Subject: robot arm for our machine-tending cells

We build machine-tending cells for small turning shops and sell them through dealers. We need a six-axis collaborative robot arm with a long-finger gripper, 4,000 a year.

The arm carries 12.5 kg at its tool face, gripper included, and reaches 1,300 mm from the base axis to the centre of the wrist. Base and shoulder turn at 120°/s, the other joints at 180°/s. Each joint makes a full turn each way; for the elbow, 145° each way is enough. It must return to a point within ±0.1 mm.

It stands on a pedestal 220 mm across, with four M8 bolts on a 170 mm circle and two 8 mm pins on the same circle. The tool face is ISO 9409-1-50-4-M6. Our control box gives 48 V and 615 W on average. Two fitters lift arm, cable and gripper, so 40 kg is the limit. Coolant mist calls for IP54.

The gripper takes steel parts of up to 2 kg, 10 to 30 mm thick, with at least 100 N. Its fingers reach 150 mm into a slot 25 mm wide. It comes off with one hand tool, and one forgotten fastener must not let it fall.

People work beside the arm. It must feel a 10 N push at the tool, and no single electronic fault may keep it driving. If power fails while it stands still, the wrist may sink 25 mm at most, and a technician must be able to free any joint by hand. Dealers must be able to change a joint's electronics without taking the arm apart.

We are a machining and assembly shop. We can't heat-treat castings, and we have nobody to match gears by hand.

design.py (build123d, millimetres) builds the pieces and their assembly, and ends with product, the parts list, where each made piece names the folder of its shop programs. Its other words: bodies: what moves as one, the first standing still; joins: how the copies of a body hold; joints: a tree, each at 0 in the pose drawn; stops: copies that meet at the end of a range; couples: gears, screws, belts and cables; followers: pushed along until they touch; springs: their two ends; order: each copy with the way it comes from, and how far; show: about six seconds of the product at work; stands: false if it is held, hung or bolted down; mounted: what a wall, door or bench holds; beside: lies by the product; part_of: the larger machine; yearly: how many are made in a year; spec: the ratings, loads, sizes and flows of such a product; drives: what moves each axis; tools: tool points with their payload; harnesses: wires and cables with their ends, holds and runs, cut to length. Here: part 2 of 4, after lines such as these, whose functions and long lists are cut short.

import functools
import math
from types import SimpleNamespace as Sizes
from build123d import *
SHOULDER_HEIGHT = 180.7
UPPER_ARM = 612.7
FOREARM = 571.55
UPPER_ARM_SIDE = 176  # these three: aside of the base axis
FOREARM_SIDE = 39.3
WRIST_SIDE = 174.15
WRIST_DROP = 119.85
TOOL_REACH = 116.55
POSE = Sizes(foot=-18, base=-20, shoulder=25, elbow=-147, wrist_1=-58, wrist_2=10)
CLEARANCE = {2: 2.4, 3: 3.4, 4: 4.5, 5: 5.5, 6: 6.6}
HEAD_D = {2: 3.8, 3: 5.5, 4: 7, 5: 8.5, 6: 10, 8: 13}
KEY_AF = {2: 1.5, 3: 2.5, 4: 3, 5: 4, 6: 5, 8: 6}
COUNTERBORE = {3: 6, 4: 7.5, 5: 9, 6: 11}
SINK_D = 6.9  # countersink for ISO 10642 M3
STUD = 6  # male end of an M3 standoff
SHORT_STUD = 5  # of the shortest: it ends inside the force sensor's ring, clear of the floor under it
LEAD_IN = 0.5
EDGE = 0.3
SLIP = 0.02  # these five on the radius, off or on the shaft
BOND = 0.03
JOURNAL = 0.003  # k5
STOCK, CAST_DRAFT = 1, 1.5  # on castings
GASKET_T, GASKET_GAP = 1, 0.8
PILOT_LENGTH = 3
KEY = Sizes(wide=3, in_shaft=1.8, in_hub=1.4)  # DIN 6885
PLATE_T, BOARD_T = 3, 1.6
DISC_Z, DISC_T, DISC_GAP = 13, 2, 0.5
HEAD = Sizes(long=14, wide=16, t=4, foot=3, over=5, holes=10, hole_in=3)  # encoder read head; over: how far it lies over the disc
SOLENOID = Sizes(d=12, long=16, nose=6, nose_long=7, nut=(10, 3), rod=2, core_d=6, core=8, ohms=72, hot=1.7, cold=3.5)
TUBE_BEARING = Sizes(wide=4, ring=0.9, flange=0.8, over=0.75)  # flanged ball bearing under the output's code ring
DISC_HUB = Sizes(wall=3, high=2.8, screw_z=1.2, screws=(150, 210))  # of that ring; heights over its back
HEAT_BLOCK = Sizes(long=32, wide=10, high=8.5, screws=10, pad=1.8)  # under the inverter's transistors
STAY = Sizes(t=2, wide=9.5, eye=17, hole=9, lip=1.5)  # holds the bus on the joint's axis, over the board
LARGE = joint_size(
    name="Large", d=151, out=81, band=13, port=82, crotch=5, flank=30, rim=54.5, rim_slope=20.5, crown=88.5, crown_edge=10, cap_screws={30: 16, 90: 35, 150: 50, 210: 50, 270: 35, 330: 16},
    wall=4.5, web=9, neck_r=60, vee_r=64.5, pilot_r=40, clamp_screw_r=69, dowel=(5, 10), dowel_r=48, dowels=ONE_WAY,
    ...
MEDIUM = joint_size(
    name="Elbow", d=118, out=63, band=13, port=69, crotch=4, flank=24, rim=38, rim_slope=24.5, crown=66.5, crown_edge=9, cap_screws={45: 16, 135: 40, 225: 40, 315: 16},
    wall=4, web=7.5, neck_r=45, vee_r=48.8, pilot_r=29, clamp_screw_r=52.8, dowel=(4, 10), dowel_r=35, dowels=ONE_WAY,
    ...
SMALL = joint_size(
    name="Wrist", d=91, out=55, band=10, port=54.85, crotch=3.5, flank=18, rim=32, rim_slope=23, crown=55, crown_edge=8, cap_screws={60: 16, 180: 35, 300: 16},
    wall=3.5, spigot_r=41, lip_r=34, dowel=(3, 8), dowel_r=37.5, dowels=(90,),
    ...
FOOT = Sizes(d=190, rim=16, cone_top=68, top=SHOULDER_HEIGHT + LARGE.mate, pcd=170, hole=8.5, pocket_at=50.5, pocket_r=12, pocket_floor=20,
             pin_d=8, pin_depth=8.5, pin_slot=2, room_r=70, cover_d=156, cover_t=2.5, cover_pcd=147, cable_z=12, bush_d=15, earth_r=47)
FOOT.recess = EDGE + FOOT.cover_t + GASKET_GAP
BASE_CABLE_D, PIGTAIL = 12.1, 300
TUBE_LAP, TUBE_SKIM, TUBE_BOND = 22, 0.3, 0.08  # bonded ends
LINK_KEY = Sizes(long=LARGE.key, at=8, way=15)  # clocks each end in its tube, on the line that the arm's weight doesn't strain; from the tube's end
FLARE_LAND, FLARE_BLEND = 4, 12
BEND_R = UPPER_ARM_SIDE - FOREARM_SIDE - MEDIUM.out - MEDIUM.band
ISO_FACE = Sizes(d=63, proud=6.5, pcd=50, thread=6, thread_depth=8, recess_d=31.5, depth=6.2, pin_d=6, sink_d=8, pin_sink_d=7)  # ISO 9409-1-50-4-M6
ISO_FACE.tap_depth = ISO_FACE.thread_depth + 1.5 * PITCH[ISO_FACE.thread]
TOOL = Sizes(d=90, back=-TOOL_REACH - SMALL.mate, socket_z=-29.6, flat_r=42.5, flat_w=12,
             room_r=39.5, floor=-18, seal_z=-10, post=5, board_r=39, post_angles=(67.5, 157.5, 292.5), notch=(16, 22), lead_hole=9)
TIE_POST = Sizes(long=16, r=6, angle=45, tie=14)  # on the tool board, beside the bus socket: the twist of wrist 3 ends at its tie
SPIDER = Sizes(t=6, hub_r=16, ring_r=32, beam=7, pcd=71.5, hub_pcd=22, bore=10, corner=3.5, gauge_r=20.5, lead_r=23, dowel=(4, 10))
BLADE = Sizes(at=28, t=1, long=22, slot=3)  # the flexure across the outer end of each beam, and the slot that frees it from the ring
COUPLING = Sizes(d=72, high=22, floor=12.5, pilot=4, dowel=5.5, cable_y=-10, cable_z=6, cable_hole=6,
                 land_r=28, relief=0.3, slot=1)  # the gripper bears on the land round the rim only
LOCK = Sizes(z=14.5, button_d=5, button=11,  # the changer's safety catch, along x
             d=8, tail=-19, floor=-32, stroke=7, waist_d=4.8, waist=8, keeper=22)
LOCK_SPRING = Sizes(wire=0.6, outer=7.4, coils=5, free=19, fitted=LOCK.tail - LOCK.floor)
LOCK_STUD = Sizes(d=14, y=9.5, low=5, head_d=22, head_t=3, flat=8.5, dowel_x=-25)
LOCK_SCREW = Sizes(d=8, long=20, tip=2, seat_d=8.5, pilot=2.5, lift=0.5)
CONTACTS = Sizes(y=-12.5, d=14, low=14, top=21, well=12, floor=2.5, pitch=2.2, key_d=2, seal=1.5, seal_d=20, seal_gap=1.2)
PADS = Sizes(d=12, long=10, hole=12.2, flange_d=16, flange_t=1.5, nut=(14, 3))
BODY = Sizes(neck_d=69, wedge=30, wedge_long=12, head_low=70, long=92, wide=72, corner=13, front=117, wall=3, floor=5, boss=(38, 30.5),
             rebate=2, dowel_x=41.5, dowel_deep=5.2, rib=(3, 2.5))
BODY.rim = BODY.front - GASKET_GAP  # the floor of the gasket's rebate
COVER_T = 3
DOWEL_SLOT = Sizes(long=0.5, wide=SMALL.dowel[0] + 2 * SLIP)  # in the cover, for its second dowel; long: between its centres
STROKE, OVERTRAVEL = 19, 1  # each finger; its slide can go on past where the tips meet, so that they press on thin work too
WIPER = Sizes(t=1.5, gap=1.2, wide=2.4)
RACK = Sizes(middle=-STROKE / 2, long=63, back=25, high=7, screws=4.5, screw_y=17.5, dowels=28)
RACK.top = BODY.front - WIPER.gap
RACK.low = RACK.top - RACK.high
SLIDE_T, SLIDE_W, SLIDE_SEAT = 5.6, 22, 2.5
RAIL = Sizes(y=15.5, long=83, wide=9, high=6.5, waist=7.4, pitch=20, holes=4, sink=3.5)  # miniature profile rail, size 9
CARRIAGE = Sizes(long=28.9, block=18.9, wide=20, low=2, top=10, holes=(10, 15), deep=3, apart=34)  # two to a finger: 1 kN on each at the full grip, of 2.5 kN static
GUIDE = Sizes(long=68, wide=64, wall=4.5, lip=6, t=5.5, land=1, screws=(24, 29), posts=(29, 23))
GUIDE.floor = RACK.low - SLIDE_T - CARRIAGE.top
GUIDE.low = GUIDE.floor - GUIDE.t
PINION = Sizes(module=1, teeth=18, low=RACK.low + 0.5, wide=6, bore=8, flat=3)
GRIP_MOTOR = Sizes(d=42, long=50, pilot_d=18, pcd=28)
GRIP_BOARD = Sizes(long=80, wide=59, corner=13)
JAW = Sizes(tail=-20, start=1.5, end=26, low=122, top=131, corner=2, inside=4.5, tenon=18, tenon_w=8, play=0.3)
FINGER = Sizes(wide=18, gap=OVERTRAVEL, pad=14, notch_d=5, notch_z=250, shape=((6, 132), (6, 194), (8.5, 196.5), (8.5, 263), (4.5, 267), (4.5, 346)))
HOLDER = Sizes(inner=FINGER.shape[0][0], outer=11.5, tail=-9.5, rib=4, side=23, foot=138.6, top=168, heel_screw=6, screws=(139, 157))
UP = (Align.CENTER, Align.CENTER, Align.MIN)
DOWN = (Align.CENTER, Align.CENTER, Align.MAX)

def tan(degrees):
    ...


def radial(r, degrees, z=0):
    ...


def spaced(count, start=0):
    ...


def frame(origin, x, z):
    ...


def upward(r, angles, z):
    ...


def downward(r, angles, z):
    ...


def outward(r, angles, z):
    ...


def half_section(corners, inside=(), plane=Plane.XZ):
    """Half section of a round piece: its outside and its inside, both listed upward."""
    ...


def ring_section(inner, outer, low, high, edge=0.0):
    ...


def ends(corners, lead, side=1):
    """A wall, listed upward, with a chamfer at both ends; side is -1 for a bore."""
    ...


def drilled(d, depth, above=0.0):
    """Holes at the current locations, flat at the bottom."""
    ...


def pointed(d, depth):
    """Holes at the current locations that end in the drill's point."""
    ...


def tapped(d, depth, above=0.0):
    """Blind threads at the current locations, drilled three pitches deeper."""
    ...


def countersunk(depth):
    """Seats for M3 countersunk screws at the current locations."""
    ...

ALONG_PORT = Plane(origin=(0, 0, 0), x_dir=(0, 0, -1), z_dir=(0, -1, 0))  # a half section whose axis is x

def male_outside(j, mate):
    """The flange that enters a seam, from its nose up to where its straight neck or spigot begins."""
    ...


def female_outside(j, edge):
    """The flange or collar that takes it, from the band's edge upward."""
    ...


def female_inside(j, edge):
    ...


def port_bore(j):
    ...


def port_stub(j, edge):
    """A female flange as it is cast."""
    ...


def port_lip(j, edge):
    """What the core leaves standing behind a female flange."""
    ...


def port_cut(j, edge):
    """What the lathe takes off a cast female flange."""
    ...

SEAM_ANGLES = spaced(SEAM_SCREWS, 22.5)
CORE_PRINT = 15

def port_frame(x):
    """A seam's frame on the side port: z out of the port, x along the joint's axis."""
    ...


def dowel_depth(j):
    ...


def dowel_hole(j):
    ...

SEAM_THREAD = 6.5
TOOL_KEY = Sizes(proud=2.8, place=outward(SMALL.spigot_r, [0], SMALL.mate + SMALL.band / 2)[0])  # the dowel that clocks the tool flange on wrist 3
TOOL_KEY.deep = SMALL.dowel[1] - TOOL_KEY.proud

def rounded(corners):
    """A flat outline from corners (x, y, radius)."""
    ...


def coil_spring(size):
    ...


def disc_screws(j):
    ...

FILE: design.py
def make_output_disc(j):
    """Its hub stands on the tube bearing's inner ring, which sets the reading gap; two set screws hold it, so it comes off for service."""
    with BuildPart() as disc:
        Cylinder(j.disc_r, DISC_T, align=UP)
        Cylinder(j.tube_d / 2 + DISC_HUB.wall, DISC_T + DISC_HUB.high, align=UP)
        Cylinder(j.tube_d / 2 + TUBE_BEARING.ring, HEAD.t + DISC_GAP - TUBE_BEARING.flange, align=DOWN)
        Hole(j.tube_d / 2 + 2 * JOURNAL)
        with Locations(*disc_screws(j)):
            drilled(2, DISC_HUB.wall + 1)
    return disc.part


HEAD_HOLES = [Pos(HEAD.long - HEAD.hole_in, side * HEAD.holes / 2, HEAD.foot) for side in (-1, 1)]


def make_read_head():
    with BuildPart() as head:
        Box(HEAD.long, HEAD.wide, HEAD.t, align=(Align.MIN, Align.CENTER, Align.MIN))
        chamfer(head.edges().filter_by(Axis.Z), 1)
        with Locations(*HEAD_HOLES):
            drilled(CLEARANCE[2], HEAD.foot)
            drilled(HEAD_D[2] + 0.4, 0, above=HEAD.t)
    return head.part


def head_places(j):
    """The motor's read head hangs under the mounting plate, and gives the joint's fine position; the output's stands on it."""
    r = j.disc_r - HEAD.over
    return downward(r, j.heads_at[:1], 0) + upward(r, j.heads_at[1:], PLATE_T)


HEAT_SCREWS = downward(HEAT_BLOCK.screws, (90, 270), 0)


def heat_places(j):
    """Where the heat block stands on the mounting plate; a wrist's inverter loses half a watt, and needs none."""
    return upward(j.heat_r, [j.leads_at], PLATE_T) if j.heat_r else []


def make_heat_block():
    """Leads the inverter's heat to the mounting plate, and so through the posts into the housing."""
    with BuildPart() as block:
        Box(HEAT_BLOCK.wide, HEAT_BLOCK.long, HEAT_BLOCK.high, align=UP)
        with Locations(*HEAT_SCREWS):
            Hole(3 / 2)
    return block.part


def make_heat_pad():
    with BuildPart() as pad:
        Box(HEAT_BLOCK.wide, HEAT_BLOCK.long, HEAT_BLOCK.pad, align=UP)
    return pad.part


def make_mounting_plate(j):
    arms = [(a, j.post_r - 1.5, 10) for a in j.posts] + [(j.brake_at, j.pin_r, 12), (0, j.tie_post_r, 7)]
    with BuildPart() as plate:
        with BuildSketch() as outline:
            Circle(j.plate_r)
            for angle, r, wide in arms:
                with Locations(Rot(0, 0, angle) * Pos(r / 2, 0)):
                    SlotCenterToCenter(r, wide)
            if j.heat_r:
                with Locations(Rot(0, 0, j.leads_at)):
                    RectangleRounded(j.heat_r + HEAT_BLOCK.wide / 2 + 3, HEAT_BLOCK.long, 2, align=(Align.MIN, Align.CENTER))
            fillet(outline.vertices().filter_by(lambda v: abs(math.hypot(v.X, v.Y) - j.plate_r) < 0.001), 1.5)
        extrude(amount=PLATE_T)
        Hole(j.tube_bearing / 2 - JOURNAL)
        with Locations(*upward(j.post_r, j.posts, 0), *[block * screw for block in heat_places(j) for screw in HEAT_SCREWS]):
            Hole(CLEARANCE[3] / 2)
        with Locations(*upward(j.board_post_r, j.posts, 0), (j.tie_post_r, 0)):
            Hole(3 / 2)
        with Locations(radial(j.pin_r, j.brake_at)):
            Hole(SOLENOID.nose / 2)
        with Locations(*[head * hole for head in head_places(j) for hole in HEAD_HOLES]):
            Hole(2 / 2)
    return plate.part


def make_tube_bearing_inner(j):
    b = TUBE_BEARING
    with BuildPart() as ring:
        revolve(ring_section(j.tube_d / 2, j.tube_d / 2 + b.ring, b.flange - b.wide, b.flange, 0.15), Axis.Z)
    return ring.part


def make_tube_bearing_outer(j):
    b, r = TUBE_BEARING, j.tube_bearing / 2
    with BuildPart() as ring:
        revolve(half_section([(r - b.ring, b.flange - b.wide), (r, b.flange - b.wide, EDGE), (r, 0), (r + b.over, 0), (r + b.over, b.flange), (r - b.ring, b.flange)]), Axis.Z)
        revolve(ring_section(j.tube_d / 2 + b.ring + 0.05, r - 0.5, b.flange - b.wide + EDGE, b.flange - EDGE), Axis.Z)  # balls and shields
    return ring.part


def make_wire_stay(j):
    """Stands on two of the board's posts. The bus is laid into its eye from the side, so the joint's twist ends here and not in the plug."""
    with BuildPart() as stay:
        with BuildSketch() as outline:
            Circle(STAY.eye / 2)
            with Locations(*upward(j.board_post_r / 2, j.posts[:2], 0)):
                SlotCenterToCenter(j.board_post_r, STAY.wide)
            fillet(outline.vertices().filter_by(lambda v: abs(math.hypot(v.X, v.Y) - STAY.eye / 2) < 0.001 and abs(v.Y) > 0.001), 2)
            Circle(STAY.hole / 2, mode=Mode.SUBTRACT)
            with Locations(Rot(0, 0, j.posts[2])):
                Rectangle(STAY.eye, 3, align=(Align.MIN, Align.CENTER), mode=Mode.SUBTRACT)
            with Locations(*upward(j.board_post_r, j.posts[:2], 0)):
                Circle(CLEARANCE[3] / 2, mode=Mode.SUBTRACT)
        extrude(amount=STAY.t)
    return stay.part


def make_wire_grip(j):
    """A slit rubber bush, which the stay's eye closes on the wires."""
    r, lip, top = STAY.hole / 2 + 0.1, STAY.hole / 2 + 0.8, STAY.t + STAY.lip
    with BuildPart() as grip:
        revolve(half_section([(r - 0.5, -STAY.lip), (lip, 0), (r, 0), (r, STAY.t), (lip, STAY.t), (lip, top)], ends([(j.bundle / 2, -STAY.lip), (j.bundle / 2, top)], LEAD_IN, -1)), Axis.Z)
    return grip.part


def drive_sockets(j):
    """Radius and angle of a drive board's sockets: bus to the port, bus to the wire tube, motor, both encoders, brake."""
    return {"J1": (j.board_r - 8, 0), "J2": j.centre_socket, "J3": (j.board_r - 7.5, j.leads_at), "J4": (j.board_r - 4, j.encoders_at[0]), "J5": (j.board_r - 4, j.encoders_at[1]), "J6": (j.pin_r - 13, j.brake_at)}


def make_drive_board(j):
    with BuildPart() as board:
        with BuildSketch():
            Circle(j.board_r)
            Circle(j.tube_d / 2 + 2, mode=Mode.SUBTRACT)
            with Locations(radial(j.pin_r, j.brake_at)):
                Circle(SOLENOID.d / 2 + 1, mode=Mode.SUBTRACT)
            with Locations(*upward(j.board_post_r, j.posts, 0)):
                Circle(1.6, mode=Mode.SUBTRACT)
        extrude(amount=BOARD_T)
    return board.part


# ================================================================ foot and links
def foot_profile():
    edge, recess = FOOT.top - LARGE.reach, FOOT.recess
    outside = [(FOOT.d / 2 - 1, 0), (FOOT.d / 2, 1), (FOOT.d / 2, FOOT.rim, 0, 10), (LARGE.r, FOOT.cone_top, 0, 30), (LARGE.r, edge, EDGE), *female_outside(LARGE, edge)]
    inside = [(FOOT.cover_d / 2 + EDGE, 0), (FOOT.cover_d / 2 + EDGE, recess), (FOOT.room_r, recess), (FOOT.room_r - 4, edge - 5, 0, 8), (LARGE.pilot_r, edge - 5), *female_inside(LARGE, edge)]
    return outside, inside


FOOT_BOLTS = upward(FOOT.pcd / 2, spaced(4, 45), FOOT.pocket_floor)
FOOT_COVER_ANGLES = spaced(4, 22.5)
FOOT_CABLE = outward(FOOT.d / 2, [90], FOOT.cable_z)[0]
FOOT_EARTH = downward(FOOT.earth_r, [165], FOOT.top - LARGE.reach - 5)[0]


def make_foot():
    with BuildPart() as foot:
        revolve(half_section(*foot_profile()), Axis.Z)
        with BuildSketch(Plane.XY.offset(FOOT.pocket_floor)):
            with GridLocations(2 * FOOT.pocket_at + 60, 2 * FOOT.pocket_at + 60, 2, 2):
                RectangleRounded(60, 60, FOOT.pocket_r)
        extrude(amount=FOOT.top, mode=Mode.SUBTRACT)
        with Locations(*FOOT_BOLTS):
            drilled(FOOT.hole, FOOT.pocket_floor)
        with BuildSketch():  # hole and slot for the locating pins
            with Locations((FOOT.pcd / 2, 0)):
                Circle(FOOT.pin_d / 2)
            with Locations((-FOOT.pcd / 2, 0)):
                SlotCenterToCenter(FOOT.pin_slot, FOOT.pin_d)
        extrude(amount=FOOT.pin_depth, mode=Mode.SUBTRACT)
        with Locations(*downward(FOOT.cover_pcd / 2, FOOT_COVER_ANGLES, FOOT.recess)):
            tapped(3, SEAM_THREAD)
        with Locations(*upward(LARGE.dowel_r, LARGE.dowels, FOOT.top)):
            drilled(LARGE.dowel[0] + 2 * SLIP, LARGE.reach + 5)
        with Locations(FOOT_CABLE):
            drilled(FOOT.bush_d, 30, above=1)
        with Locations(FOOT_EARTH):
            tapped(4, 7)
    return foot.part


def make_foot_cover():
    with BuildPart() as cover:
        Cylinder(FOOT.cover_d / 2 - EDGE, FOOT.cover_t, align=UP)
        with Locations(*downward(FOOT.cover_pcd / 2, FOOT_COVER_ANGLES, 0)):
            countersunk(FOOT.cover_t)
    return cover.part


def make_foot_gasket():
    with BuildPart() as gasket:
        Cylinder(FOOT.cover_d / 2, GASKET_T, align=UP)
        Hole(FOOT.room_r - 1)
        with Locations(*upward(FOOT.cover_pcd / 2, FOOT_COVER_ANGLES, 0)):
            Hole(CLEARANCE[3] / 2)
    return gasket.part


def make_cable_bush():
    """Moulded onto the base cable; it is squeezed in the foot's wall, and its barb takes a pull."""
    r, wall, long = FOOT.bush_d / 2 + 0.25, 26.3, 31
    with BuildPart() as bush:
        revolve(half_section([(r - 0.8, -long), (r + 0.7, -wall), (r, -wall), (r, 0), (r + 1.3, 0), (r + 1.3, 3), (r - 0.8, 18)], [(BASE_CABLE_D / 2, -long), (BASE_CABLE_D / 2, 18)]), Axis.Z)
    return bush.part


def make_base_plug():
    """Moulded onto the base cable; the 6 m cable to the control box screws onto it."""
    r = FOOT.cable_z
    with BuildPart() as plug:
        revolve(half_section([(0, 0), (7.5, 0), (r - 1, 22), (r - 1, 48), (r, 48, 0.8), (r, 66, 0.8), (r - 2, 66), (r - 2, 56), (0, 56)]), Axis.Z)
    return plug.part


def tube_seat(tube):
    return tube.d / 2 - tube.wall + TUBE_SKIM


def tube_profile(tube):
    r, seat, lap = tube.d / 2, tube_seat(tube), TUBE_LAP + 1
    inside = [(seat, 0), (seat, lap), (r - tube.wall, lap + 1), (r - tube.wall, tube.long - lap - 1), (seat, tube.long - lap), (seat, tube.long)]
    return [(r, 0), (r, tube.long)], ends(inside, LEAD_IN, -1)


def link_key_seat(j, tube, long):
    """On the floor of the keyway in a tube end; wrist 1 faces the other way than the elbow."""
    return outward(tube_seat(tube) - TUBE_BOND - KEY.in_shaft, [0 if j.clamped else 180], long + LINK_KEY.at)[0]


def link_keyway_r(tube):
    return tube_seat(tube) + KEY.wide - KEY.in_shaft + 0.05


def make_tube(tube):
    with BuildPart() as link:
        revolve(half_section(*tube_profile(tube)), Axis.Z)
        with Locations((0, 0, 0), (0, 0, tube.long - LINK_KEY.way)):
            Box(link_keyway_r(tube), KEY.wide + SLIP, LINK_KEY.way, align=(Align.MIN, Align.CENTER, Align.MIN), mode=Mode.SUBTRACT)
    return link.part


def tube_end_profile(j, tube, long):
    """The flared end that is bonded into a tube; z = 0 is its mating face, and the tube begins at long."""
    r, spigot, top = tube.d / 2, tube_seat(tube) - TUBE_BOND, long + TUBE_LAP
    land, fall = j.reach + FLARE_LAND, j.r - tube.d / 2
    male = male_outside(j, 0)
    outside = [*male, (male[-1][0], j.reach), (j.r, j.reach, EDGE), (j.r, land, 0, 2), (r, land + fall, 0, min(FLARE_BLEND, fall * 0.8)), (r, long), (spigot, long), (spigot, top - 1), (spigot - 0.6, top)]
    bore = min(port_bore(j) - (4 if j.clamped else 3), spigot - 3)
    return outside, ends([(bore, male[0][1]), (bore, land, 1), (spigot - 3, land, 0, 3), (spigot - 3, top)], 1, -1)


def make_tube_end(j, tube, long):
    with BuildPart() as end:
        revolve(half_section(*tube_end_profile(j, tube, long)), Axis.Z)
        with BuildSketch(Plane(link_key_seat(j, tube, long))):
            SlotOverall(LINK_KEY.long, KEY.wide)
        extrude(amount=KEY.wide, mode=Mode.SUBTRACT)
        with Locations(*downward(j.dowel_r, j.dowels, 0)):
            drilled(j.dowel[0], dowel_hole(j))
        if not j.clamped:
            with Locations(*outward(j.spigot_r, SEAM_ANGLES, j.band / 2)):
                tapped(3, SEAM_THREAD)
    return end.part


BEND_AXIS = Axis((BEND_R, 0, BEND_R), (0, -1, 0))
BEND_MOUTHS = ((Plane.XZ, Axis.Z), (ALONG_PORT, Axis.X))
BEND_FACES = (Pos(0, 0, BEND_R + MEDIUM.reach), port_frame(BEND_R + MEDIUM.reach))


def bend_body(r):
    with BuildPart() as body:
        with BuildSketch(Plane.XY.offset(BEND_R)):
            with Locations(Rot(0, 0, 180)):
                Circle(r)
        revolve(axis=BEND_AXIS, revolution_arc=90)
    return body.part


def bend_skin():
    _, (stub, _), *top = port_stub(MEDIUM, BEND_R)
    pad = [(0, BEND_R), (MEDIUM.r - 0.2, BEND_R), (MEDIUM.r - 0.2, BEND_R + STOCK), (stub, BEND_R + STOCK), *top]
    with BuildPart() as skin:
        add(bend_body(MEDIUM.r))
        for plane, axis in BEND_MOUTHS:
            revolve(half_section(pad, plane=plane), axis)
    return skin.part


def bend_core():
    bore, top = MEDIUM.pilot_r - STOCK, BEND_R + MEDIUM.reach + CORE_PRINT
    with BuildPart() as core:
        add(bend_body(MEDIUM.r - MEDIUM.wall))
        for plane, axis in BEND_MOUTHS:
            revolve(half_section(port_lip(MEDIUM, BEND_R), plane=plane), axis, mode=Mode.SUBTRACT)
            revolve(half_section([(0, BEND_R), (bore, BEND_R), (bore, top), (0, top)], plane=plane), axis)
    return core.part


def make_elbow_bend():
    with BuildPart() as bend:
        add(bend_skin())
        add(bend_core(), mode=Mode.SUBTRACT)
        for plane, axis in BEND_MOUTHS:
            revolve(half_section(port_cut(MEDIUM, BEND_R), plane=plane), axis, mode=Mode.SUBTRACT)
        with Locations(*[face * place for face in BEND_FACES for place in upward(MEDIUM.dowel_r, MEDIUM.dowels, 0)]):
            drilled(MEDIUM.dowel[0] + 2 * SLIP, MEDIUM.reach + 1)
    return bend.part


# ================================================================ sensing tool flange
def tool_housing_profile():
    """z runs backward here, from the tool face toward the wrist."""
    edge, gap = -TOOL.back, ISO_FACE.d / 2 + EDGE
    outside = [(TOOL.d / 2 - 1.5, ISO_FACE.proud), (TOOL.d / 2, ISO_FACE.proud + 1.5), (TOOL.d / 2, edge), *female_outside(SMALL, edge)]
    inside = [(gap + LEAD_IN, ISO_FACE.proud), (gap, ISO_FACE.proud + LEAD_IN), (gap, -TOOL.floor, 0.8), (TOOL.room_r, -TOOL.floor), (TOOL.room_r, edge), *female_inside(SMALL, edge)]
    return outside, inside


SPIDER_SCREWS = spaced(8)
TOOL_SOCKET = outward(TOOL.flat_r, [0], -TOOL.socket_z)[0]
TOOL_KEYWAY = outward(SMALL.under_band, [0], SMALL.band / 2 - TOOL.back - 0.5)[0]


def make_tool_housing():
    deep = TOOL.d / 2 - TOOL.flat_r + 1
    with BuildPart() as housing:
        revolve(half_section(*tool_housing_profile()), Axis.Z)
        with BuildSketch(Plane.XZ):  # flat for the connector
            with Locations((TOOL.flat_r, -TOOL.socket_z)):
                Polygon((0, -TOOL.flat_w / 2), (deep, -TOOL.flat_w / 2 - deep), (deep, TOOL.flat_w / 2 + deep), (0, TOOL.flat_w / 2), align=None)
        extrude(amount=TOOL.d / 2, both=True, mode=Mode.SUBTRACT)
        with Locations(TOOL_SOCKET):
            drilled(8, 5)
        with BuildSketch(Plane(TOOL_KEYWAY * Pos(-SMALL.band / 2, 0))):  # open toward the wrist
            SlotCenterToCenter(SMALL.band, SMALL.dowel[0] + 2 * SLIP)
        extrude(amount=-4, mode=Mode.SUBTRACT)
        with Locations(*outward(SMALL.under_band, SEAM_ANGLES, SMALL.band / 2 - TOOL.back)):
            countersunk(4)
        with Locations(*upward(SPIDER.pcd / 2, SPIDER_SCREWS, -TOOL.floor)):
            tapped(3, 7)
    return housing.part


def tool_plate_profile():
    r, back, pilot = ISO_FACE.d / 2 - SLIP, TOOL.floor + 3.5, SPIDER.bore / 2 - SLIP
    groove = ISO_FACE.d / 2 + EDGE - 1.2
    outside = ends([(pilot, TOOL.floor - PILOT_LENGTH), (pilot, TOOL.floor), (SPIDER.hub_r, TOOL.floor), (SPIDER.hub_r, back), (r, back, LEAD_IN), (r, TOOL.seal_z - 1), (groove, TOOL.seal_z - 1),
                    (groove, TOOL.seal_z + 1), (r, TOOL.seal_z + 1), (r, 0)], 0.8)
    recess = ISO_FACE.recess_d / 2
    return outside, [(0, TOOL.floor - PILOT_LENGTH), (0, -ISO_FACE.depth), (recess, -ISO_FACE.depth), (recess, -1), (recess + 1, 0)]


ISO_ANGLES = spaced(4, 45)
SENSOR_DOWELS = downward(SPIDER.hub_pcd / 2, ISO_ANGLES, TOOL.floor)  # they carry the torque of wrist 3


def make_tool_plate():
    with BuildPart() as plate:
        revolve(half_section(*tool_plate_profile()), Axis.Z)
        with Locations(*upward(ISO_FACE.pcd / 2, ISO_ANGLES, 0)):
            tapped(ISO_FACE.thread, ISO_FACE.tap_depth)
        with Locations((ISO_FACE.pcd / 2, 0, 0)):
            drilled(ISO_FACE.pin_d, ISO_FACE.depth)
        for angles, d in ((ISO_ANGLES, ISO_FACE.sink_d), ([0], ISO_FACE.pin_sink_d)):
            with Locations(*upward(ISO_FACE.pcd / 2, angles, 0)):
                Cone(d / 2 - 2, d / 2, 2, align=DOWN, mode=Mode.SUBTRACT)
        with Locations(*downward(SPIDER.hub_pcd / 2, spaced(4), TOOL.floor)):
            tapped(4, 7.2)
        with Locations(*SENSOR_DOWELS):
            drilled(SPIDER.dowel[0], dowel_hole(SPIDER))
    return plate.part


def spider_profile():
    return tuple(ends([(r, 0), (r, SPIDER.t)], 0.4, side) for r, side in ((TOOL.room_r - 0.05, 1), (SPIDER.bore / 2, -1)))


BLADE_SLOTS = upward(BLADE.at + BLADE.t + BLADE.slot / 2, ISO_ANGLES, 0)


def spider_windows():
    with BuildSketch() as windows:
        Circle(SPIDER.ring_r)
        Rectangle(2 * BLADE.at, 2 * BLADE.at, rotation=ISO_ANGLES[0], mode=Mode.INTERSECT)
        Circle(SPIDER.hub_r, mode=Mode.SUBTRACT)
        for angle in ISO_ANGLES[:2]:
            Rectangle(TOOL.d, SPIDER.beam, rotation=angle, mode=Mode.SUBTRACT)
        fillet(windows.vertices(), SPIDER.corner)
    return windows.sketch


def make_sensor_spider():
    """Hub and ring joined by four gauged beams: all that the tool feels passes through them. Each ends on a blade that gives along the beam, so a side force bends the two beams across it."""
    with BuildPart() as spider:
        revolve(half_section(*spider_profile()), Axis.Z)
        extrude(spider_windows(), SPIDER.t, mode=Mode.SUBTRACT)
        with BuildSketch():
            with Locations(*BLADE_SLOTS):
                SlotOverall(BLADE.long, BLADE.slot, rotation=90)
        extrude(amount=SPIDER.t, mode=Mode.SUBTRACT)
        with Locations(*upward(SPIDER.pcd / 2, SPIDER_SCREWS, 0)):
            Hole(CLEARANCE[3] / 2)
        with Locations(*upward(SPIDER.hub_pcd / 2, spaced(4), 0)):
            Hole(CLEARANCE[4] / 2)
        with Locations(*upward(SPIDER.hub_pcd / 2, ISO_ANGLES, 0)):
            Hole(SPIDER.dowel[0] / 2 + SLIP / 2)
        with Locations(*upward(SPIDER.pcd / 2, TOOL.post_angles, 0)):
            Hole(3 / 2)
    return spider.part


def make_strain_gauge():
    """Two full bridges; their grids lie at the hub, where the beam bends most, and the leads leave at the other end."""
    with BuildPart() as gauge:
        Box(9, 5.5, 0.4, align=UP)
    return gauge.part


# Radius and angle of the sockets: bus, tool connector, four gauges
TIE_POST.place = upward(TIE_POST.r, [TIE_POST.angle], 0)[0]
TOOL_SOCKETS = {"J1": (0, 0), "J2": (14, 0), **{f"J{k + 3}": (SPIDER.lead_r + 1, angle + (29 if angle < 180 else -29)) for k, angle in enumerate(ISO_ANGLES)}}


def make_tool_board():
    with BuildPart() as board:
        with BuildSketch():
            Circle(TOOL.board_r)
            with Locations((TOOL.board_r, 0)):
                RectangleRounded(TOOL.notch[1], TOOL.notch[0], 2, mode=Mode.SUBTRACT)
            with Locations(*upward(SPIDER.lead_r, ISO_ANGLES, 0)):
                Circle(TOOL.lead_hole / 2, mode=Mode.SUBTRACT)
            with Locations(*upward(SPIDER.pcd / 2, TOOL.post_angles, 0), TIE_POST.place):
                Circle(1.6, mode=Mode.SUBTRACT)
        extrude(amount=BOARD_T)
    return board.part


def make_tool_socket():
    with BuildPart() as socket:
        with BuildSketch():
            RegularPolygon(5, 6, major_radius=False)
        extrude(amount=2.5)
        with Locations((0, 0, -4)):
            Cylinder(4, 13.5, align=UP)
    return socket.part


def make_tool_plug():
    """Angled M8 plug; its cable leaves along y."""
    with BuildPart() as plug:
        Cylinder(5.2, 18, align=UP)
        fillet(plug.edges().sort_by(Axis.Z)[-1], 3)
        with Locations(frame((0, 0, 12.5), (1, 0, 0), (0, 1, 0))):
            Cone(4.2, 3.2, 20, align=UP)
        Cylinder(4, 6, align=UP, mode=Mode.SUBTRACT)
    return plug.part


def make_o_ring(bore, cord):
    with BuildPart() as ring:
        Torus((bore + cord) / 2, cord / 2)
    return ring.part


# ================================================================ gripper
def coupling_profile():
    pilot, r = ISO_FACE.recess_d / 2 - SLIP, COUPLING.d / 2
    return ends([(pilot, -COUPLING.pilot), (pilot, 0), (r, 0, 1), (r, COUPLING.high)], 0.8), [
        (0, -COUPLING.pilot), (0, COUPLING.high - COUPLING.relief), (COUPLING.land_r - 1, COUPLING.high - COUPLING.relief), (COUPLING.land_r, COUPLING.high)]


COUPLING_SCREWS = upward(ISO_FACE.pcd / 2, ISO_ANGLES, COUPLING.floor)
COUPLING_DOWEL = downward(ISO_FACE.pcd / 2, [270], 0)[0]
COUPLING_SLOT_W = ISO_FACE.pin_d + 2 * SLIP  # for the tool face's dowel: the spigot centres the coupling, and this radial slot only clocks it
CABLE_WAY = math.sqrt(COUPLING.d**2 / 4 - COUPLING.cable_y**2)
COUPLING_CABLE = frame((-CABLE_WAY, COUPLING.cable_y, COUPLING.cable_z), (0, 0, 1), (-1, 0, 0))
LOCK_AXIS = outward(0, [0], LOCK.z)[0]
LOCK_MOUTH = LOCK_AXIS * Pos(0, 0, COUPLING.d / 2)
LOCK_KEEPER = Pos(LOCK.keeper, 0, COUPLING.high)
LOCK_SCREW_MOUTH = outward(COUPLING.d / 2, [90], LOCK.z)[0]
LOCK_SCREW_WAY = COUPLING.d / 2 - LOCK_STUD.y - LOCK_STUD.d / 2
STUD_PLACE = Pos(0, LOCK_STUD.y, COUPLING.high)
CLOCKING_PLACE = STUD_PLACE * Pos(LOCK_STUD.dowel_x, 0)
CONTACT_PLACE = Pos(0, CONTACTS.y, COUPLING.high)
CONTACT_KEY, PADS_KEY = (Pos(size.d / 2, 0) for size in (CONTACTS, PADS))  # a rib on each half of the connector lets it enter in one position only

def make_coupling():
    """The changer's robot side. The gripper's stud and dowel enter it, and the catch crosses the stud's groove; the lock screw then draws the stud down. Each of the two holds the gripper alone."""
    with BuildPart() as coupling:
        revolve(half_section(*coupling_profile()), Axis.Z)
        with Locations(*COUPLING_SCREWS):
            drilled(CLEARANCE[ISO_FACE.thread], COUPLING.floor)
            drilled(COUNTERBORE[ISO_FACE.thread], 0, above=COUPLING.high)
        with BuildSketch(Plane(COUPLING_DOWEL)):
            SlotCenterToCenter(COUPLING.slot, COUPLING_SLOT_W)
        extrude(amount=-COUPLING.dowel, mode=Mode.SUBTRACT)
        with Locations(STUD_PLACE):
            drilled(LOCK_STUD.d, COUPLING.high - LOCK_STUD.low + 1)
        with BuildSketch(Plane(CLOCKING_PLACE)):
            SlotCenterToCenter(COUPLING.slot, ISO_FACE.pin_d + SLIP)
        extrude(amount=-COUPLING.dowel, mode=Mode.SUBTRACT)
        with Locations(LOCK_SCREW_MOUTH):
            drilled(LOCK_SCREW.d, LOCK_SCREW_WAY + 2)
        with Locations(LOCK_MOUTH):
            drilled(LOCK.d, COUPLING.d / 2 - LOCK.floor - 2)
            drilled(LOCK.d - 0.2, COUPLING.d / 2 - LOCK.floor)
        with Locations(LOCK_KEEPER):
            drilled(3, COUPLING.high - LOCK.z)
        with Locations(CONTACT_PLACE):
            drilled(CONTACTS.seal_d, CONTACTS.seal_gap)
            drilled(CONTACTS.d, COUPLING.high - CONTACTS.low)
            drilled(CONTACTS.well, COUPLING.high - CONTACTS.floor)
        with Locations(CONTACT_PLACE * CONTACT_KEY):
            drilled(CONTACTS.key_d, COUPLING.high - CONTACTS.low)
        with Locations(COUPLING_CABLE):
            drilled(COUPLING.cable_hole, CABLE_WAY - 1, above=2)
    return coupling.part


def lock_pin_profile():
    """Pushed in, its waist lets the stud pass; let go, it lies in the stud's groove. The keeper's groove ends its travel both ways."""
    r, waist, top = LOCK.d / 2 - SLIP, LOCK.waist_d / 2, COUPLING.d / 2
    near, far = (LOCK.stroke + side * LOCK.waist / 2 for side in (-1, 1))
    notch = [(r, near - r + waist), (waist, near), (waist, far), (r, far + r - waist)]
    near, far = LOCK.keeper - 1.5, LOCK.keeper + 1.5 + LOCK.stroke
    outside = [(r, LOCK.tail), *notch, (r, near), (waist, near), (waist, far), (r, far), (r, top - 1, LEAD_IN), (LOCK.button_d / 2, top - 1), (LOCK.button_d / 2, top + LOCK.button)]
    return ends(outside, EDGE), [(0, LOCK.tail), (0, top + LOCK.button)]


def make_lock_pin():
    with BuildPart() as pin:
        revolve(half_section(*lock_pin_profile()), Axis.Z)
    return pin.part


def make_lock_spring():
    return coil_spring(LOCK_SPRING)


STUD_GROOVE, STUD_GROOVE_R = (LOCK_STUD.y, LOCK.z - COUPLING.high), LOCK.d / 2 + EDGE
STUD_SEAT = outward(LOCK_STUD.d / 2, [90], LOCK.z + LOCK_SCREW.lift - COUPLING.high)[0]
LOCK_SCREW_PLACE = LOCK_SCREW_MOUTH * Pos(0, 0, LOCK_SCREW.long + LOCK_SCREW.lift - LOCK_SCREW_WAY - (LOCK_SCREW.seat_d - LOCK_SCREW.tip) / 2)


def lock_stud_profile(stock=0.0):
    r, low, top = LOCK_STUD.d / 2 - SLIP + stock, LOCK_STUD.low - COUPLING.high, BODY.floor + LOCK_STUD.head_t
    return ends([(r, low), (r, BODY.floor), (LOCK_STUD.head_d / 2, BODY.floor), (LOCK_STUD.head_d / 2, top)], 0.8), [(0, low), (0, top)]


def make_lock_stud():
    """The flat of its head lies along a rib of the gripper's floor, so its seat faces the lock screw."""
    with BuildPart() as stud:
        revolve(half_section(*lock_stud_profile()), Axis.Z)
        with Locations((0, 0, STUD_GROOVE[1])):
            Torus(STUD_GROOVE[0], STUD_GROOVE_R, mode=Mode.SUBTRACT)
        with Locations(STUD_SEAT):
            Cone(1, LOCK_SCREW.seat_d / 2, LOCK_SCREW.seat_d / 2 - 1, align=DOWN, mode=Mode.SUBTRACT)
            pointed(LOCK_SCREW.pilot, LOCK_SCREW.seat_d / 2)
        with Locations((0, -LOCK_STUD.flat, BODY.floor)):
            Box(LOCK_STUD.head_d, LOCK_STUD.head_d, LOCK_STUD.head_t, align=(Align.CENTER, Align.MAX, Align.MIN), mode=Mode.SUBTRACT)
    return stud.part


def make_lock_screw():
    r, tip, long = LOCK_SCREW.d / 2, LOCK_SCREW.tip / 2, LOCK_SCREW.long
    with BuildPart() as screw:
        revolve(half_section([(0, -long), (tip, -long), (r, r - tip - long), (r, 0, 0.8), (0, 0)]), Axis.Z)
        with BuildSketch():
            RegularPolygon(r / 2, 6, major_radius=False)
        extrude(amount=-5, mode=Mode.SUBTRACT)
    return screw.part


def make_spring_contacts():
    """Its four pins are drawn pushed in by the gripper's pads."""
    with BuildPart() as block:
        revolve(ring_section(0, CONTACTS.d / 2 - BOND, CONTACTS.low - COUPLING.high, CONTACTS.top - COUPLING.high, EDGE), Axis.Z)
        with Locations(CONTACT_KEY * Pos(0, 0, CONTACTS.low + 1 - COUPLING.high)):
            Cylinder(CONTACTS.key_d / 2 - 0.1, CONTACTS.top - CONTACTS.low - 2, align=UP)
        with GridLocations(0, CONTACTS.pitch, 1, 4):
            Cylinder(0.5, 2, align=DOWN)
    return block.part


def make_contact_pads():
    """It enters from outside, so the spring pins push its flange onto its seat; a nut holds it from inside."""
    with BuildPart() as block:
        Cylinder(PADS.flange_d / 2 - 0.1, PADS.flange_t, align=UP)
        Cylinder(PADS.d / 2, PADS.long, align=UP)
        chamfer(block.edges().sort_by(Axis.Z)[-1], LEAD_IN)
        with Locations(PADS_KEY):
            Cylinder(CONTACTS.key_d / 2 - 0.1, BODY.floor - LEAD_IN, align=UP)
    return block.part


GRIPPER_SOCKETS = {"J1": (-31, 0), "J2": (32, 0)}  # contact pads and motor
GRIPPER_POSTS = [Pos(x * GUIDE.posts[0], y * GUIDE.posts[1]) for x in (-1, 1) for y in (-1, 1)]
UNDER_GUIDE = Pos(0, 0, GUIDE.low) * Rot(180, 0, 0)


def make_gripper_board():
    with BuildPart() as board:
        with BuildSketch():
            RectangleRounded(GRIP_BOARD.long, GRIP_BOARD.wide, GRIP_BOARD.corner)
            Circle(GRIP_MOTOR.d / 2 + 1, mode=Mode.SUBTRACT)
            with Locations(*GRIPPER_POSTS):
                Circle(1.6, mode=Mode.SUBTRACT)
            with GridLocations(2 * BODY.dowel_x, 0, 2, 1):  # it passes the dowels' bosses
                Circle(4.5, mode=Mode.SUBTRACT)
        extrude(amount=BOARD_T)
    return board.part


def make_cable_sleeve():
    """Pushed home along the gripper's cable; the coupling's hole squeezes it on the jacket."""
    r, long = COUPLING.cable_hole / 2 + 0.15, 8
    with BuildPart() as sleeve:
        revolve(half_section([(r - 0.4, -long), (r, 1 - long), (r, 1), (4, 1), (2.8, 6)], [(2, -long), (2, 6)]), Axis.Z)
    return sleeve.part


BODY_STOCK = 0.5
BODY_PARTING = BODY.front + BODY_STOCK


def body_form(low, wall):
    """A round neck, and an oblong head that runs out on it in a wedge; both widen a little toward the front for draft."""
    less = lambda z: wall + (BODY_PARTING - z) * tan(1)
    neck = BODY.neck_d / 2 - wall
    with BuildPart() as form:
        for z, long, corner in ((BODY.wedge + wall, BODY.wedge_long + wall, BODY.wedge_long / 2 - 0.5), (BODY.head_low + 0.4 * wall, BODY.long, BODY.corner), (BODY_PARTING, BODY.long, BODY.corner)):
            with BuildSketch(Plane.XY.offset(z)):
                RectangleRounded(long - 2 * less(z), BODY.wide - 2 * less(z), corner - less(z))
        loft(ruled=True)
        with Locations((0, 0, low)):
            Cone(neck - (BODY.head_low - low) * tan(1), neck, BODY.head_low - 1 - low, align=UP)
    return form.part


def body_outline(less):
    with BuildSketch() as outline:
        RectangleRounded(BODY.long - 2 * less, BODY.wide - 2 * less, BODY.corner - less)
    return outline.sketch


BODY_BOSSES = [Pos(x * BODY.boss[0], y * BODY.boss[1], BODY.front) for x in (-1, 1) for y in (-1, 1)]
COVER_DOWELS = upward(BODY.dowel_x, (0, 180), BODY.front)


def body_skin():
    return body_form(COUPLING.high - BODY_STOCK, 0)


def body_room():
    to_corners = [boss * Rot(0, 0, math.degrees(math.atan2(boss.position.Y / BODY.boss[1], boss.position.X / BODY.boss[0]))) for boss in BODY_BOSSES]
    with BuildPart() as room:
        add(body_form(COUPLING.high + BODY.floor, BODY.wall))
        for boss, low in [*((boss, BODY.head_low - 12) for boss in to_corners), *((boss, BODY.head_low - 7) for boss in COVER_DOWELS)]:  # each runs out into the wall
            with BuildSketch(Plane(boss * Pos(5, 0, BODY_STOCK))):
                SlotCenterToCenter(10, 6.5)
            extrude(amount=low - BODY_PARTING, taper=-0.7, mode=Mode.SUBTRACT)
        with BuildSketch(Plane(STUD_PLACE * Pos(0, -LOCK_STUD.flat - EDGE, BODY.floor))):  # the rib that clocks the stud
            Rectangle(LOCK_STUD.head_d, BODY.rib[0], align=(Align.CENTER, Align.MAX))
        extrude(amount=BODY.rib[1], taper=6, mode=Mode.SUBTRACT)
    return room.part


def make_gripper_body():
    """The cover is screwed down on the machined bosses and the land between them, on two dowels; the gasket lies in a rebate outside these, and carries nothing."""
    with BuildPart() as body:
        add(body_skin())
        add(body_room(), mode=Mode.SUBTRACT)
        split(bisect_by=Plane.XY.offset(COUPLING.high))
        split(bisect_by=Plane.XY.offset(BODY.front), keep=Keep.BOTTOM)
        with BuildSketch(Plane.XY.offset(BODY.rim)):
            add(body_outline(-1))
            add(body_outline(BODY.rebate), mode=Mode.SUBTRACT)
        extrude(amount=GASKET_GAP, mode=Mode.SUBTRACT)
        with Locations(*BODY_BOSSES):
            tapped(3, SEAM_THREAD)
        with Locations(*COVER_DOWELS):
            pointed(SMALL.dowel[0], BODY.dowel_deep)
        for place, d in ((STUD_PLACE, LOCK_STUD.d), (CLOCKING_PLACE, ISO_FACE.pin_d), (CONTACT_PLACE, PADS.hole), (CONTACT_PLACE * PADS_KEY, CONTACTS.key_d)):
            with Locations(place):
                drilled(d, 0, above=BODY.floor)
        with Locations(STUD_PLACE * Pos(0, 0, BODY.floor)):
            Cone(LOCK_STUD.d / 2 - LEAD_IN, LOCK_STUD.d / 2 + LEAD_IN, 2 * LEAD_IN, align=DOWN, mode=Mode.SUBTRACT)
        with Locations(CONTACT_PLACE):
            drilled(PADS.flange_d, 0, above=PADS.flange_t)
    return body.part


GUIDE_SCREWS = [Pos(x * GUIDE.screws[0], y * GUIDE.screws[1], BODY.front) for x in (-1, 1) for y in (-1, 1)]
COVER_SCREWS = [Pos(place.position.X, place.position.Y, BODY.front + COVER_T) for place in GUIDE_SCREWS + BODY_BOSSES]
COVER_SLOT = (JAW.tenon + STROKE + OVERTRAVEL, JAW.tenon_w + 2 * JAW.play)
COVER_SLOTS = [Rot(0, 0, a) * Pos(RACK.middle + (STROKE - OVERTRAVEL) / 2, RACK.screw_y) for a in (0, 180)]


def cover_outline():
    with BuildSketch() as outline:
        add(body_outline(0))
        with Locations(*COVER_SLOTS):
            RectangleRounded(*COVER_SLOT, JAW.corner, mode=Mode.SUBTRACT)
    return outline.sketch


def make_gripper_cover():
    """The jaws' tenons pass its slots freely, and end their opening stroke there. One dowel locates it in a hole; the other clocks it in a slot that points at the first."""
    with BuildPart() as cover:
        extrude(Pos(0, 0, BODY.front) * cover_outline(), COVER_T)
        with Locations(*COVER_SCREWS):
            countersunk(COVER_T)
        with Locations(COVER_DOWELS[0]):
            drilled(SMALL.dowel[0] + SLIP, 0, above=COVER_T)
        with BuildSketch(Plane(COVER_DOWELS[1])):
            SlotCenterToCenter(DOWEL_SLOT.long, DOWEL_SLOT.wide)
        extrude(amount=COVER_T, mode=Mode.SUBTRACT)
    return cover.part


def make_gripper_gasket():
    with BuildPart() as gasket:
        with BuildSketch():
            add(body_outline(0))
            add(body_outline(BODY.rebate), mode=Mode.SUBTRACT)
        extrude(amount=GASKET_T)
    return gasket.part


def make_jaw_wiper():
    """Greased felt round a slot of the cover; the rack's ground back shuts the slot against it over the whole stroke."""
    with BuildPart() as wiper:
        with BuildSketch():
            RectangleRounded(*(size + 2 * WIPER.wide for size in COVER_SLOT), JAW.corner + WIPER.wide)
            RectangleRounded(*COVER_SLOT, JAW.corner, mode=Mode.SUBTRACT)
        extrude(amount=WIPER.t)
    return wiper.part


def guide_section(stock=0.0):
    """A channel; the land in its floor lines both rails up."""
    half, land = GUIDE.wide / 2, RAIL.y - RAIL.wide / 2 + stock
    side = [(half, GUIDE.low), (half, BODY.front), (half - GUIDE.lip, BODY.front), (half - GUIDE.lip, RACK.low + 1), (half - GUIDE.wall, RACK.low), (half - GUIDE.wall, GUIDE.floor - 0.3),
            (RAIL.y + 5, GUIDE.floor - 0.3), (RAIL.y + 5, GUIDE.floor + stock), (land, GUIDE.floor + stock), (land, GUIDE.floor + GUIDE.land)]
    return side + [(-y, z) for y, z in side[::-1]]


MOTOR_SCREWS = upward(GRIP_MOTOR.pcd / 2, (0, 180), GUIDE.floor + GUIDE.land)
RAIL_PLACES = [Rot(0, 0, a) * Pos(0, RAIL.y, GUIDE.floor) for a in (0, 180)]
RAIL_HOLES = [Pos((k - (RAIL.holes - 1) / 2) * RAIL.pitch, 0) for k in range(RAIL.holes)]
RAIL_SCREWS = [rail * hole for rail in RAIL_PLACES for hole in RAIL_HOLES]
CARRIAGE_PLACES = [RAIL_PLACES[0] * Pos(RACK.middle + side * CARRIAGE.apart / 2, 0) for side in (-1, 1)]
CARRIAGE_HOLES = [Pos(x * CARRIAGE.holes[0] / 2, y * CARRIAGE.holes[1] / 2, CARRIAGE.top) for x in (-1, 1) for y in (-1, 1)]


def make_rack_guide():
    with BuildPart() as guide:
        with BuildSketch(Plane.YZ):
            Polygon(*guide_section(), align=None)
        extrude(amount=GUIDE.long / 2, both=True)
        with Locations(UNDER_GUIDE):
            drilled(GRIP_MOTOR.pilot_d, GUIDE.t + GUIDE.land)
        with Locations(*MOTOR_SCREWS):
            countersunk(GUIDE.t + GUIDE.land)
        with Locations(*RAIL_SCREWS, *[UNDER_GUIDE * post for post in GRIPPER_POSTS]):
            drilled(3, GUIDE.t)
        with Locations(*GUIDE_SCREWS):
            tapped(3, SEAM_THREAD)
    return guide.part


def rail_section(play):
    r, waist, high = RAIL.wide / 2 + play, RAIL.waist / 2 + play, RAIL.high
    side = [(r, 0), (r, 0.45 * high), (waist, 0.58 * high), (waist, 0.68 * high), (r, 0.8 * high), (r, high + play)]
    with BuildSketch(Plane.YZ) as section:
        Polygon(*side, *((-y, z) for y, z in side[::-1]), align=None)
    return section.sketch


def make_rail():
    with BuildPart() as rail:
        extrude(rail_section(0), RAIL.long / 2, both=True)
        with Locations(*[hole * Pos(0, 0, RAIL.high) for hole in RAIL_HOLES]):
            CounterBoreHole(3.5 / 2, COUNTERBORE[3] / 2, RAIL.sink)
    return rail.part


def make_carriage():
    c = CARRIAGE
    with BuildPart() as carriage:
        with Locations((0, 0, c.low)):
            Box(c.block, c.wide, c.top - c.low, align=UP)
            Box(c.long, c.wide - 0.6, c.top - c.low - 0.4, align=UP)  # end caps
        extrude(rail_section(0.03), c.long, both=True, mode=Mode.SUBTRACT)
        with Locations(*CARRIAGE_HOLES):
            drilled(3, c.deep)
    return carriage.part


def make_grip_motor():
    with BuildPart() as motor:
        Cylinder(GRIP_MOTOR.d / 2, GRIP_MOTOR.long, align=DOWN)
        Cylinder(GRIP_MOTOR.pilot_d / 2 - SLIP, 2, align=UP)
        with Locations(*upward(GRIP_MOTOR.pcd / 2, (0, 180), 0)):
            drilled(3, 5)
        drilled(PINION.bore + 0.1, 12, above=2)
    return motor.part


def make_grip_motor_shaft():
    with BuildPart() as shaft:
        with Locations((0, 0, -11.9)):
            Cylinder(PINION.bore / 2, 11.9 + PINION.low + PINION.wide - GUIDE.low, align=UP)
        with Locations((PINION.flat, 0, PINION.low - GUIDE.low)):
            Box(2, PINION.bore, 10, align=(Align.MIN, Align.CENTER, Align.MIN), mode=Mode.SUBTRACT)
    return shaft.part


BACKLASH = 0.06


def pinion_bore():
    with BuildSketch() as bore:
        Circle(PINION.bore / 2 + SLIP)
        with Locations((PINION.flat + SLIP, 0)):
            Rectangle(2, PINION.bore, align=(Align.MIN, Align.CENTER), mode=Mode.SUBTRACT)
    return bore.sketch


def make_pinion():
    pitch = PINION.module * PINION.teeth / 2
    base, root, tip = pitch * math.cos(math.radians(20)), pitch - 1.25 * PINION.module, pitch + PINION.module
    involute = lambda r: math.degrees(math.sqrt(max(r * r / base**2 - 1, 0)) - math.acos(min(base / r, 1)))
    half = lambda r: 90 / PINION.teeth - math.degrees(BACKLASH / 2 / pitch) + involute(pitch) - involute(r)
    radii = [base + (tip - base) * k / 4 for k in range(5)]
    with BuildPart() as pinion:
        with BuildSketch(mode=Mode.PRIVATE) as tooth:
            with BuildLine():
                flanks = [Spline(*[radial(r, side * half(r)) for r in radii]) for side in (-1, 1)]
                ThreePointArc(flanks[0] @ 1, (tip, 0), flanks[1] @ 1)
                Polyline(flanks[0] @ 0, radial(root - 1, -half(base)), radial(root - 1, half(base)), flanks[1] @ 0)
            make_face()
        with BuildSketch():
            Circle(root)
            with PolarLocations(0, PINION.teeth):
                add(tooth.sketch)
        extrude(amount=PINION.wide)
        extrude(pinion_bore(), PINION.wide, mode=Mode.SUBTRACT)
    return pinion.part


RACK_PITCH_Y = PINION.module * PINION.teeth / 2
RACK_GAPS = [(k + 0.5) * math.pi * PINION.module for k in range(-10, 4)]
RACK_DOWELS = [Pos(RACK.middle + side * RACK.dowels, RAIL.y, RACK.low) for side in (-1, 1)]
JAW_SCREWS = [Pos(RACK.middle + side * RACK.screws, RACK.screw_y, RACK.low) for side in (-1, 1)]  # through jaw and rack into the slide
SLIDE_SCREWS = [carriage * hole * Pos(0, 0, SLIDE_SEAT) for carriage in CARRIAGE_PLACES for hole in CARRIAGE_HOLES]
JAW_SEAT = JAW_SCREWS[0] * Pos(0, 0, HOLDER.foot - 10 - RACK.low)
HOLDER_SEATS = [Pos(x, RACK.screw_y, HOLDER.foot) for x in (RACK.middle + RACK.screws, HOLDER.heel_screw)]
FINGER_SCREWS = [frame((HOLDER.outer, 0, z), (0, 0, 1), (1, 0, 0)) for z in HOLDER.screws]
BESIDE_FINGER = FINGER.wide / 2 + JAW.play
RACK_DOWEL_HOLE = SMALL.dowel[1] - SLIDE_T + 0.6


def make_jaw_slide():
    """Joins a finger's two carriages, and carries its rack and jaw."""
    with BuildPart() as slide:
        with Locations((RACK.middle, RAIL.y, RACK.low)):
            Box(RACK.long, SLIDE_W, SLIDE_T, align=DOWN)
        with Locations(*SLIDE_SCREWS):
            drilled(CLEARANCE[3], SLIDE_SEAT)
            drilled(COUNTERBORE[3], 0, above=SLIDE_T)
        with Locations(*JAW_SCREWS):
            drilled(4, SLIDE_T)
        with Locations(*RACK_DOWELS):
            drilled(SMALL.dowel[0], SLIDE_T)
    return slide.part


def make_rack():
    tip, root = RACK_PITCH_Y - PINION.module, RACK_PITCH_Y + 1.25 * PINION.module
    half = lambda y: math.pi * PINION.module / 4 + BACKLASH / 2 + (RACK_PITCH_Y - y) * tan(20)
    with BuildPart() as rack:
        with BuildSketch(Plane.XY.offset(RACK.low)):
            with Locations((RACK.middle, tip)):
                Rectangle(RACK.long, RACK.back - tip, align=(Align.CENTER, Align.MIN))
            with Locations(*[(x, 0) for x in RACK_GAPS]):
                Polygon((-half(tip), tip), (half(tip), tip), (half(root), root), (-half(root), root), align=None, mode=Mode.SUBTRACT)
        extrude(amount=RACK.high)
        with Locations(*JAW_SCREWS):
            drilled(CLEARANCE[4], 0, above=RACK.high)
        with Locations(*[place * Rot(180, 0, 0) for place in RACK_DOWELS]):
            pointed(SMALL.dowel[0] + 2 * BOND, RACK_DOWEL_HOLE)
    return rack.part


def jaw_outline():
    """Corners (x, y, radius); the two jaws lie side by side like hooks."""
    near, r = -FINGER.wide / 2, JAW.corner
    return [(JAW.tail, RACK.back, r), (JAW.tail, BESIDE_FINGER, r), (JAW.start, BESIDE_FINGER, JAW.inside), (JAW.start, near, JAW.inside), (JAW.end, near, r), (JAW.end, RACK.back, r)]


def make_jaw():
    with BuildPart() as jaw:
        extrude(Pos(0, 0, JAW.low) * rounded(jaw_outline()), JAW.top - JAW.low, dir=(0, 0, 1))
        with BuildSketch(Plane.XY.offset(JAW.low)):
            with Locations((RACK.middle, RACK.screw_y)):
                RectangleRounded(JAW.tenon, JAW.tenon_w, JAW.corner)
        extrude(amount=RACK.top - JAW.low)
        with Locations(*JAW_SCREWS):
            drilled(CLEARANCE[4], 0, above=JAW.top - RACK.low)
        with Locations(JAW_SEAT):
            drilled(COUNTERBORE[4], 0, above=5)
        with Locations(HOLDER_SEATS[1]):
            drilled(4, HOLDER.foot - JAW.low)
    return jaw.part


def holder_section():
    near = -FINGER.wide / 2
    return [(HOLDER.inner, near), (HOLDER.outer, near), (HOLDER.outer, HOLDER.side), (HOLDER.tail, HOLDER.side), (HOLDER.tail, BESIDE_FINGER), (HOLDER.inner, BESIDE_FINGER)]


def make_finger_holder():
    """An angle: its foot and rib lie beside the fingers, 21 long in the way of the grip, so the full 138 N at the tip ask 1.8 kN of an M4 screw."""
    with BuildPart() as holder:
        with BuildSketch(Plane.XY.offset(JAW.top)):
            Polygon(*holder_section(), align=None)
        extrude(amount=HOLDER.top - JAW.top)
        with BuildSketch(Plane.YZ):
            with Locations((BESIDE_FINGER + HOLDER.rib, HOLDER.foot)):
                RectangleRounded(HOLDER.side, HOLDER.top, 0.5, align=Align.MIN)
        extrude(amount=HOLDER.side, both=True, mode=Mode.SUBTRACT)
        with Locations(*HOLDER_SEATS):
            drilled(CLEARANCE[4], HOLDER.foot - JAW.top)
        with Locations(*FINGER_SCREWS):
            countersunk(HOLDER.outer - HOLDER.inner)
    return holder.part


def make_finger():
    """Hardened: 138 N at the tip bend it with 330 MPa where it leaves the holder. Only the pad at its tip meets the other finger."""
    root, tip = FINGER.shape[0][1], FINGER.shape[-1][1]
    with BuildPart() as finger:
        with BuildSketch(Plane.XZ):
            Polygon((FINGER.gap, root), *FINGER.shape, (0, tip), (0, tip - FINGER.pad), (FINGER.gap, tip - FINGER.pad), align=None)
            with Locations((0, FINGER.notch_z)):
                Circle(FINGER.notch_d / 2, mode=Mode.SUBTRACT)
        extrude(amount=FINGER.wide / 2, both=True)
        with Locations(*FINGER_SCREWS):
            drilled(3, HOLDER.outer)
    return finger.part


# ================================================================ screws and pins
def shank(d, long):
    return [(0, -long), (0.38 * d, -long), (d / 2, 0.12 * d - long)]


def make_cap_screw(d, long):
    with BuildPart() as screw:
        revolve(half_section([*shank(d, long), (d / 2, 0), (HEAD_D[d] / 2, 0), (HEAD_D[d] / 2, d, 0.1 * d), (0, d)]), Axis.Z)
        with BuildSketch(Plane.XY.offset(d)):
            RegularPolygon(KEY_AF[d] / 2, 6, major_radius=False)
        extrude(amount=-0.55 * d, mode=Mode.SUBTRACT)
    return screw.part


def make_sunk_screw(long):
    with BuildPart() as screw:
        revolve(half_section([*shank(3, long), (1.5, -1.86), (3.36, 0), (0, 0)]), Axis.Z)
        with BuildSketch():
            RegularPolygon(1, 6, major_radius=False)
        extrude(amount=-1.3, mode=Mode.SUBTRACT)
    return screw.part


def make_pan_screw(long):
    with BuildPart() as screw:
        revolve(half_section([*shank(3, long), (1.5, 0), (2.8, 0), (2.8, 2.4, 0, 1.4), (0, 2.4)]), Axis.Z)
        with BuildSketch(Plane.XY.offset(2.4)):
            Rectangle(2.6, 0.7)
            Rectangle(0.7, 2.6)
        extrude(amount=-1.4, mode=Mode.SUBTRACT)
    return screw.part


def make_torx_screw(long):
    with BuildPart() as screw:
        revolve(half_section([*shank(3, long), (1.5, 0), (2.8, 0), (2.8, 2.4, 0, 1.4), (0, 2.4)]), Axis.Z)
        with BuildSketch(Plane.XY.offset(2.4)):
            Circle(1.4)
            with PolarLocations(1.5, 6):
                Circle(0.5, mode=Mode.SUBTRACT)
        extrude(amount=-1.2, mode=Mode.SUBTRACT)
    return screw.part


def make_set_screw(d, long):
    with BuildPart() as screw:
        revolve(half_section([*shank(d, long), (d / 2, 0), (0, 0)]), Axis.Z)
        with BuildSketch():
            RegularPolygon(d / 4, 6, major_radius=False)
        extrude(amount=-0.4 * long, mode=Mode.SUBTRACT)
    return screw.part


def standoff_thread(long):
    return min(long - 0.5, 7)


def standoff_stud(long):
    return SHORT_STUD if long == TOOL.post else STUD


def make_standoff(long):
    with BuildPart() as standoff:
        with BuildSketch():
            RegularPolygon(2.75, 6, major_radius=False, rotation=30)
        extrude(amount=long)
        Cylinder(1.5, standoff_stud(long), align=DOWN)
        with Locations((0, 0, long)):
            drilled(3, standoff_thread(long))
    return standoff.part


def make_tie_post():
    with BuildPart() as post:
        with BuildSketch():
            RegularPolygon(2.75, 6, major_radius=False)
        extrude(amount=TIE_POST.long)
        Hole(3 / 2)
    return post.part


def make_dowel(d, long):
    with BuildPart() as dowel:
        Cylinder(d / 2, long, align=UP)
        chamfer(dowel.edges().filter_by(GeomType.CIRCLE), 0.1 * d)
    return dowel.part


WASHER_T = 1.6


def make_foot_washer():
    with BuildPart() as washer:
        revolve(ring_section(4.2, 8, 0, WASHER_T), Axis.Z)
    return washer.part


# ================================================================ where everything stands
FOOT_BOLT_LONG = 35
TABLE_TOP = FOOT_BOLT_LONG - FOOT.pocket_floor - WASHER_T  # above the tips of the foot bolts
FOOT_PLACE = Pos(0, 0, TABLE_TOP) * Rot(0, 0, POSE.foot)
LINK_1 = Pos(0, 0, TABLE_TOP + SHOULDER_HEIGHT) * Rot(0, 0, POSE.base)
LINK_2 = LINK_1 * Pos(UPPER_ARM_SIDE, 0, 0) * Rot(POSE.shoulder, 0, 0)
LINK_3 = LINK_2 * Pos(FOREARM_SIDE - UPPER_ARM_SIDE, 0, UPPER_ARM) * Rot(POSE.elbow, 0, 0)
LINK_4 = LINK_3 * Pos(WRIST_SIDE - FOREARM_SIDE, 0, FOREARM) * Rot(POSE.wrist_1, 0, 0)
LINK_5 = LINK_4 * Pos(0, 0, WRIST_DROP) * Rot(0, 0, -POSE.wrist_2)
TOOL_FACE = LINK_5 * frame((TOOL_REACH, 0, 0), (0, -1, 0), (1, 0, 0))
TOOL_BACK = TOOL_FACE * Rot(180, 0, 0)
GRIPPER = TOOL_FACE * Rot(0, 0, 90)


def point(place, x=0, y=0, z=0):
    return [round(v, 3) for v in (place * Pos(x, y, z)).position]


def way(place, x=0, y=0, z=1):
    return [round(v, 6) for v in ((place * Pos(x, y, z)).position - place.position).normalized()]


# on, moves: the links that it joins; case: the one that its housing belongs to
JOINTS = BASE, SHOULDER, ELBOW, WRIST_1, WRIST_2, WRIST_3 = [
    Sizes(name="base", j=LARGE, on="foot", moves="shoulder link", case="shoulder link", at=LINK_1),
    Sizes(name="shoulder", j=LARGE, on="shoulder link", moves="upper arm", case="upper arm", at=LINK_2 * frame((0, 0, 0), (0, 0, 1), (1, 0, 0))),
    Sizes(name="elbow", j=MEDIUM, on="upper arm", moves="forearm", case="upper arm", at=LINK_2 * frame((0, 0, UPPER_ARM), (0, 0, -1), (1, 0, 0))),
    Sizes(name="wrist 1", j=SMALL, on="forearm", moves="link 4", case="forearm", at=LINK_3 * frame((0, 0, FOREARM), (0, 0, -1), (-1, 0, 0))),
    Sizes(name="wrist 2", j=SMALL, on="link 4", moves="link 5", case="link 4", at=LINK_4 * frame((0, 0, 0), (-1, 0, 0), (0, 0, -1))),
    Sizes(name="wrist 3", j=SMALL, on="link 5", moves="hand", case="link 5", at=LINK_5 * frame((0, 0, 0), (0, 0, -1), (-1, 0, 0)))]
for joint, clocked in zip(JOINTS, (way(FOOT_PLACE, 1, 0, 0), way(BASE.at), way(LINK_3), way(WRIST_2.at), way(WRIST_3.at), way(TOOL_FACE, 1, 0, 0))):
    joint.output = joint.on if joint.case == joint.moves else joint.moves
    joint.out = frame(joint.at.position, clocked, way(joint.at))  # the output flange is clocked to its neighbour

PLACES, JOINS = {}, []
BODIES = {"foot": []}
FROM_BELOW = (0, 0, -1)


def put(piece, body, *places):
    """Adds copies of a piece to a body, and gives their names."""
    first = len(PLACES.setdefault(piece, []))
    PLACES[piece] += places
    names = [f"{piece}-{first + k + 1}" for k in range(len(places))]
    BODIES.setdefault(body, []).extend(names)
    return names


def step(names, place, side=(0, 0, 1), travel=160):
    return {"put": names, "from": way(place, *side), "travel": travel}


def one_by_one(piece, body, places, travel=25):
    return [step(put(piece, body, place), place, travel=travel) for place in places]


def join(how, names, to):
    JOINS.extend([name, to[0], how] for name in names)


def cap_screw(d, long):
    return f"Cap screw M{d}x{long}"


def sunk(places):
    return [place * Pos(0, 0, 3.36 - SINK_D / 2) for place in places]


def within(place, spots):
    return [place * spot for spot in spots]


def dowels(j, mate, body, flange):
    pins = put(f"{j.name} dowel", body, *within(mate, upward(j.dowel_r, j.dowels, dowel_depth(j) - j.dowel[1])))
    join("press", pins, flange)
    return step(pins, mate, FROM_BELOW, 20)


def tool_dowel(joint):
    """It clocks the tool flange."""
    place = joint.out * TOOL_KEY.place * Pos(0, 0, -TOOL_KEY.deep)
    pin = put("Wrist dowel", joint.output, place)
    join("press", pin, joint.flange)
    return step(pin, place, travel=20)
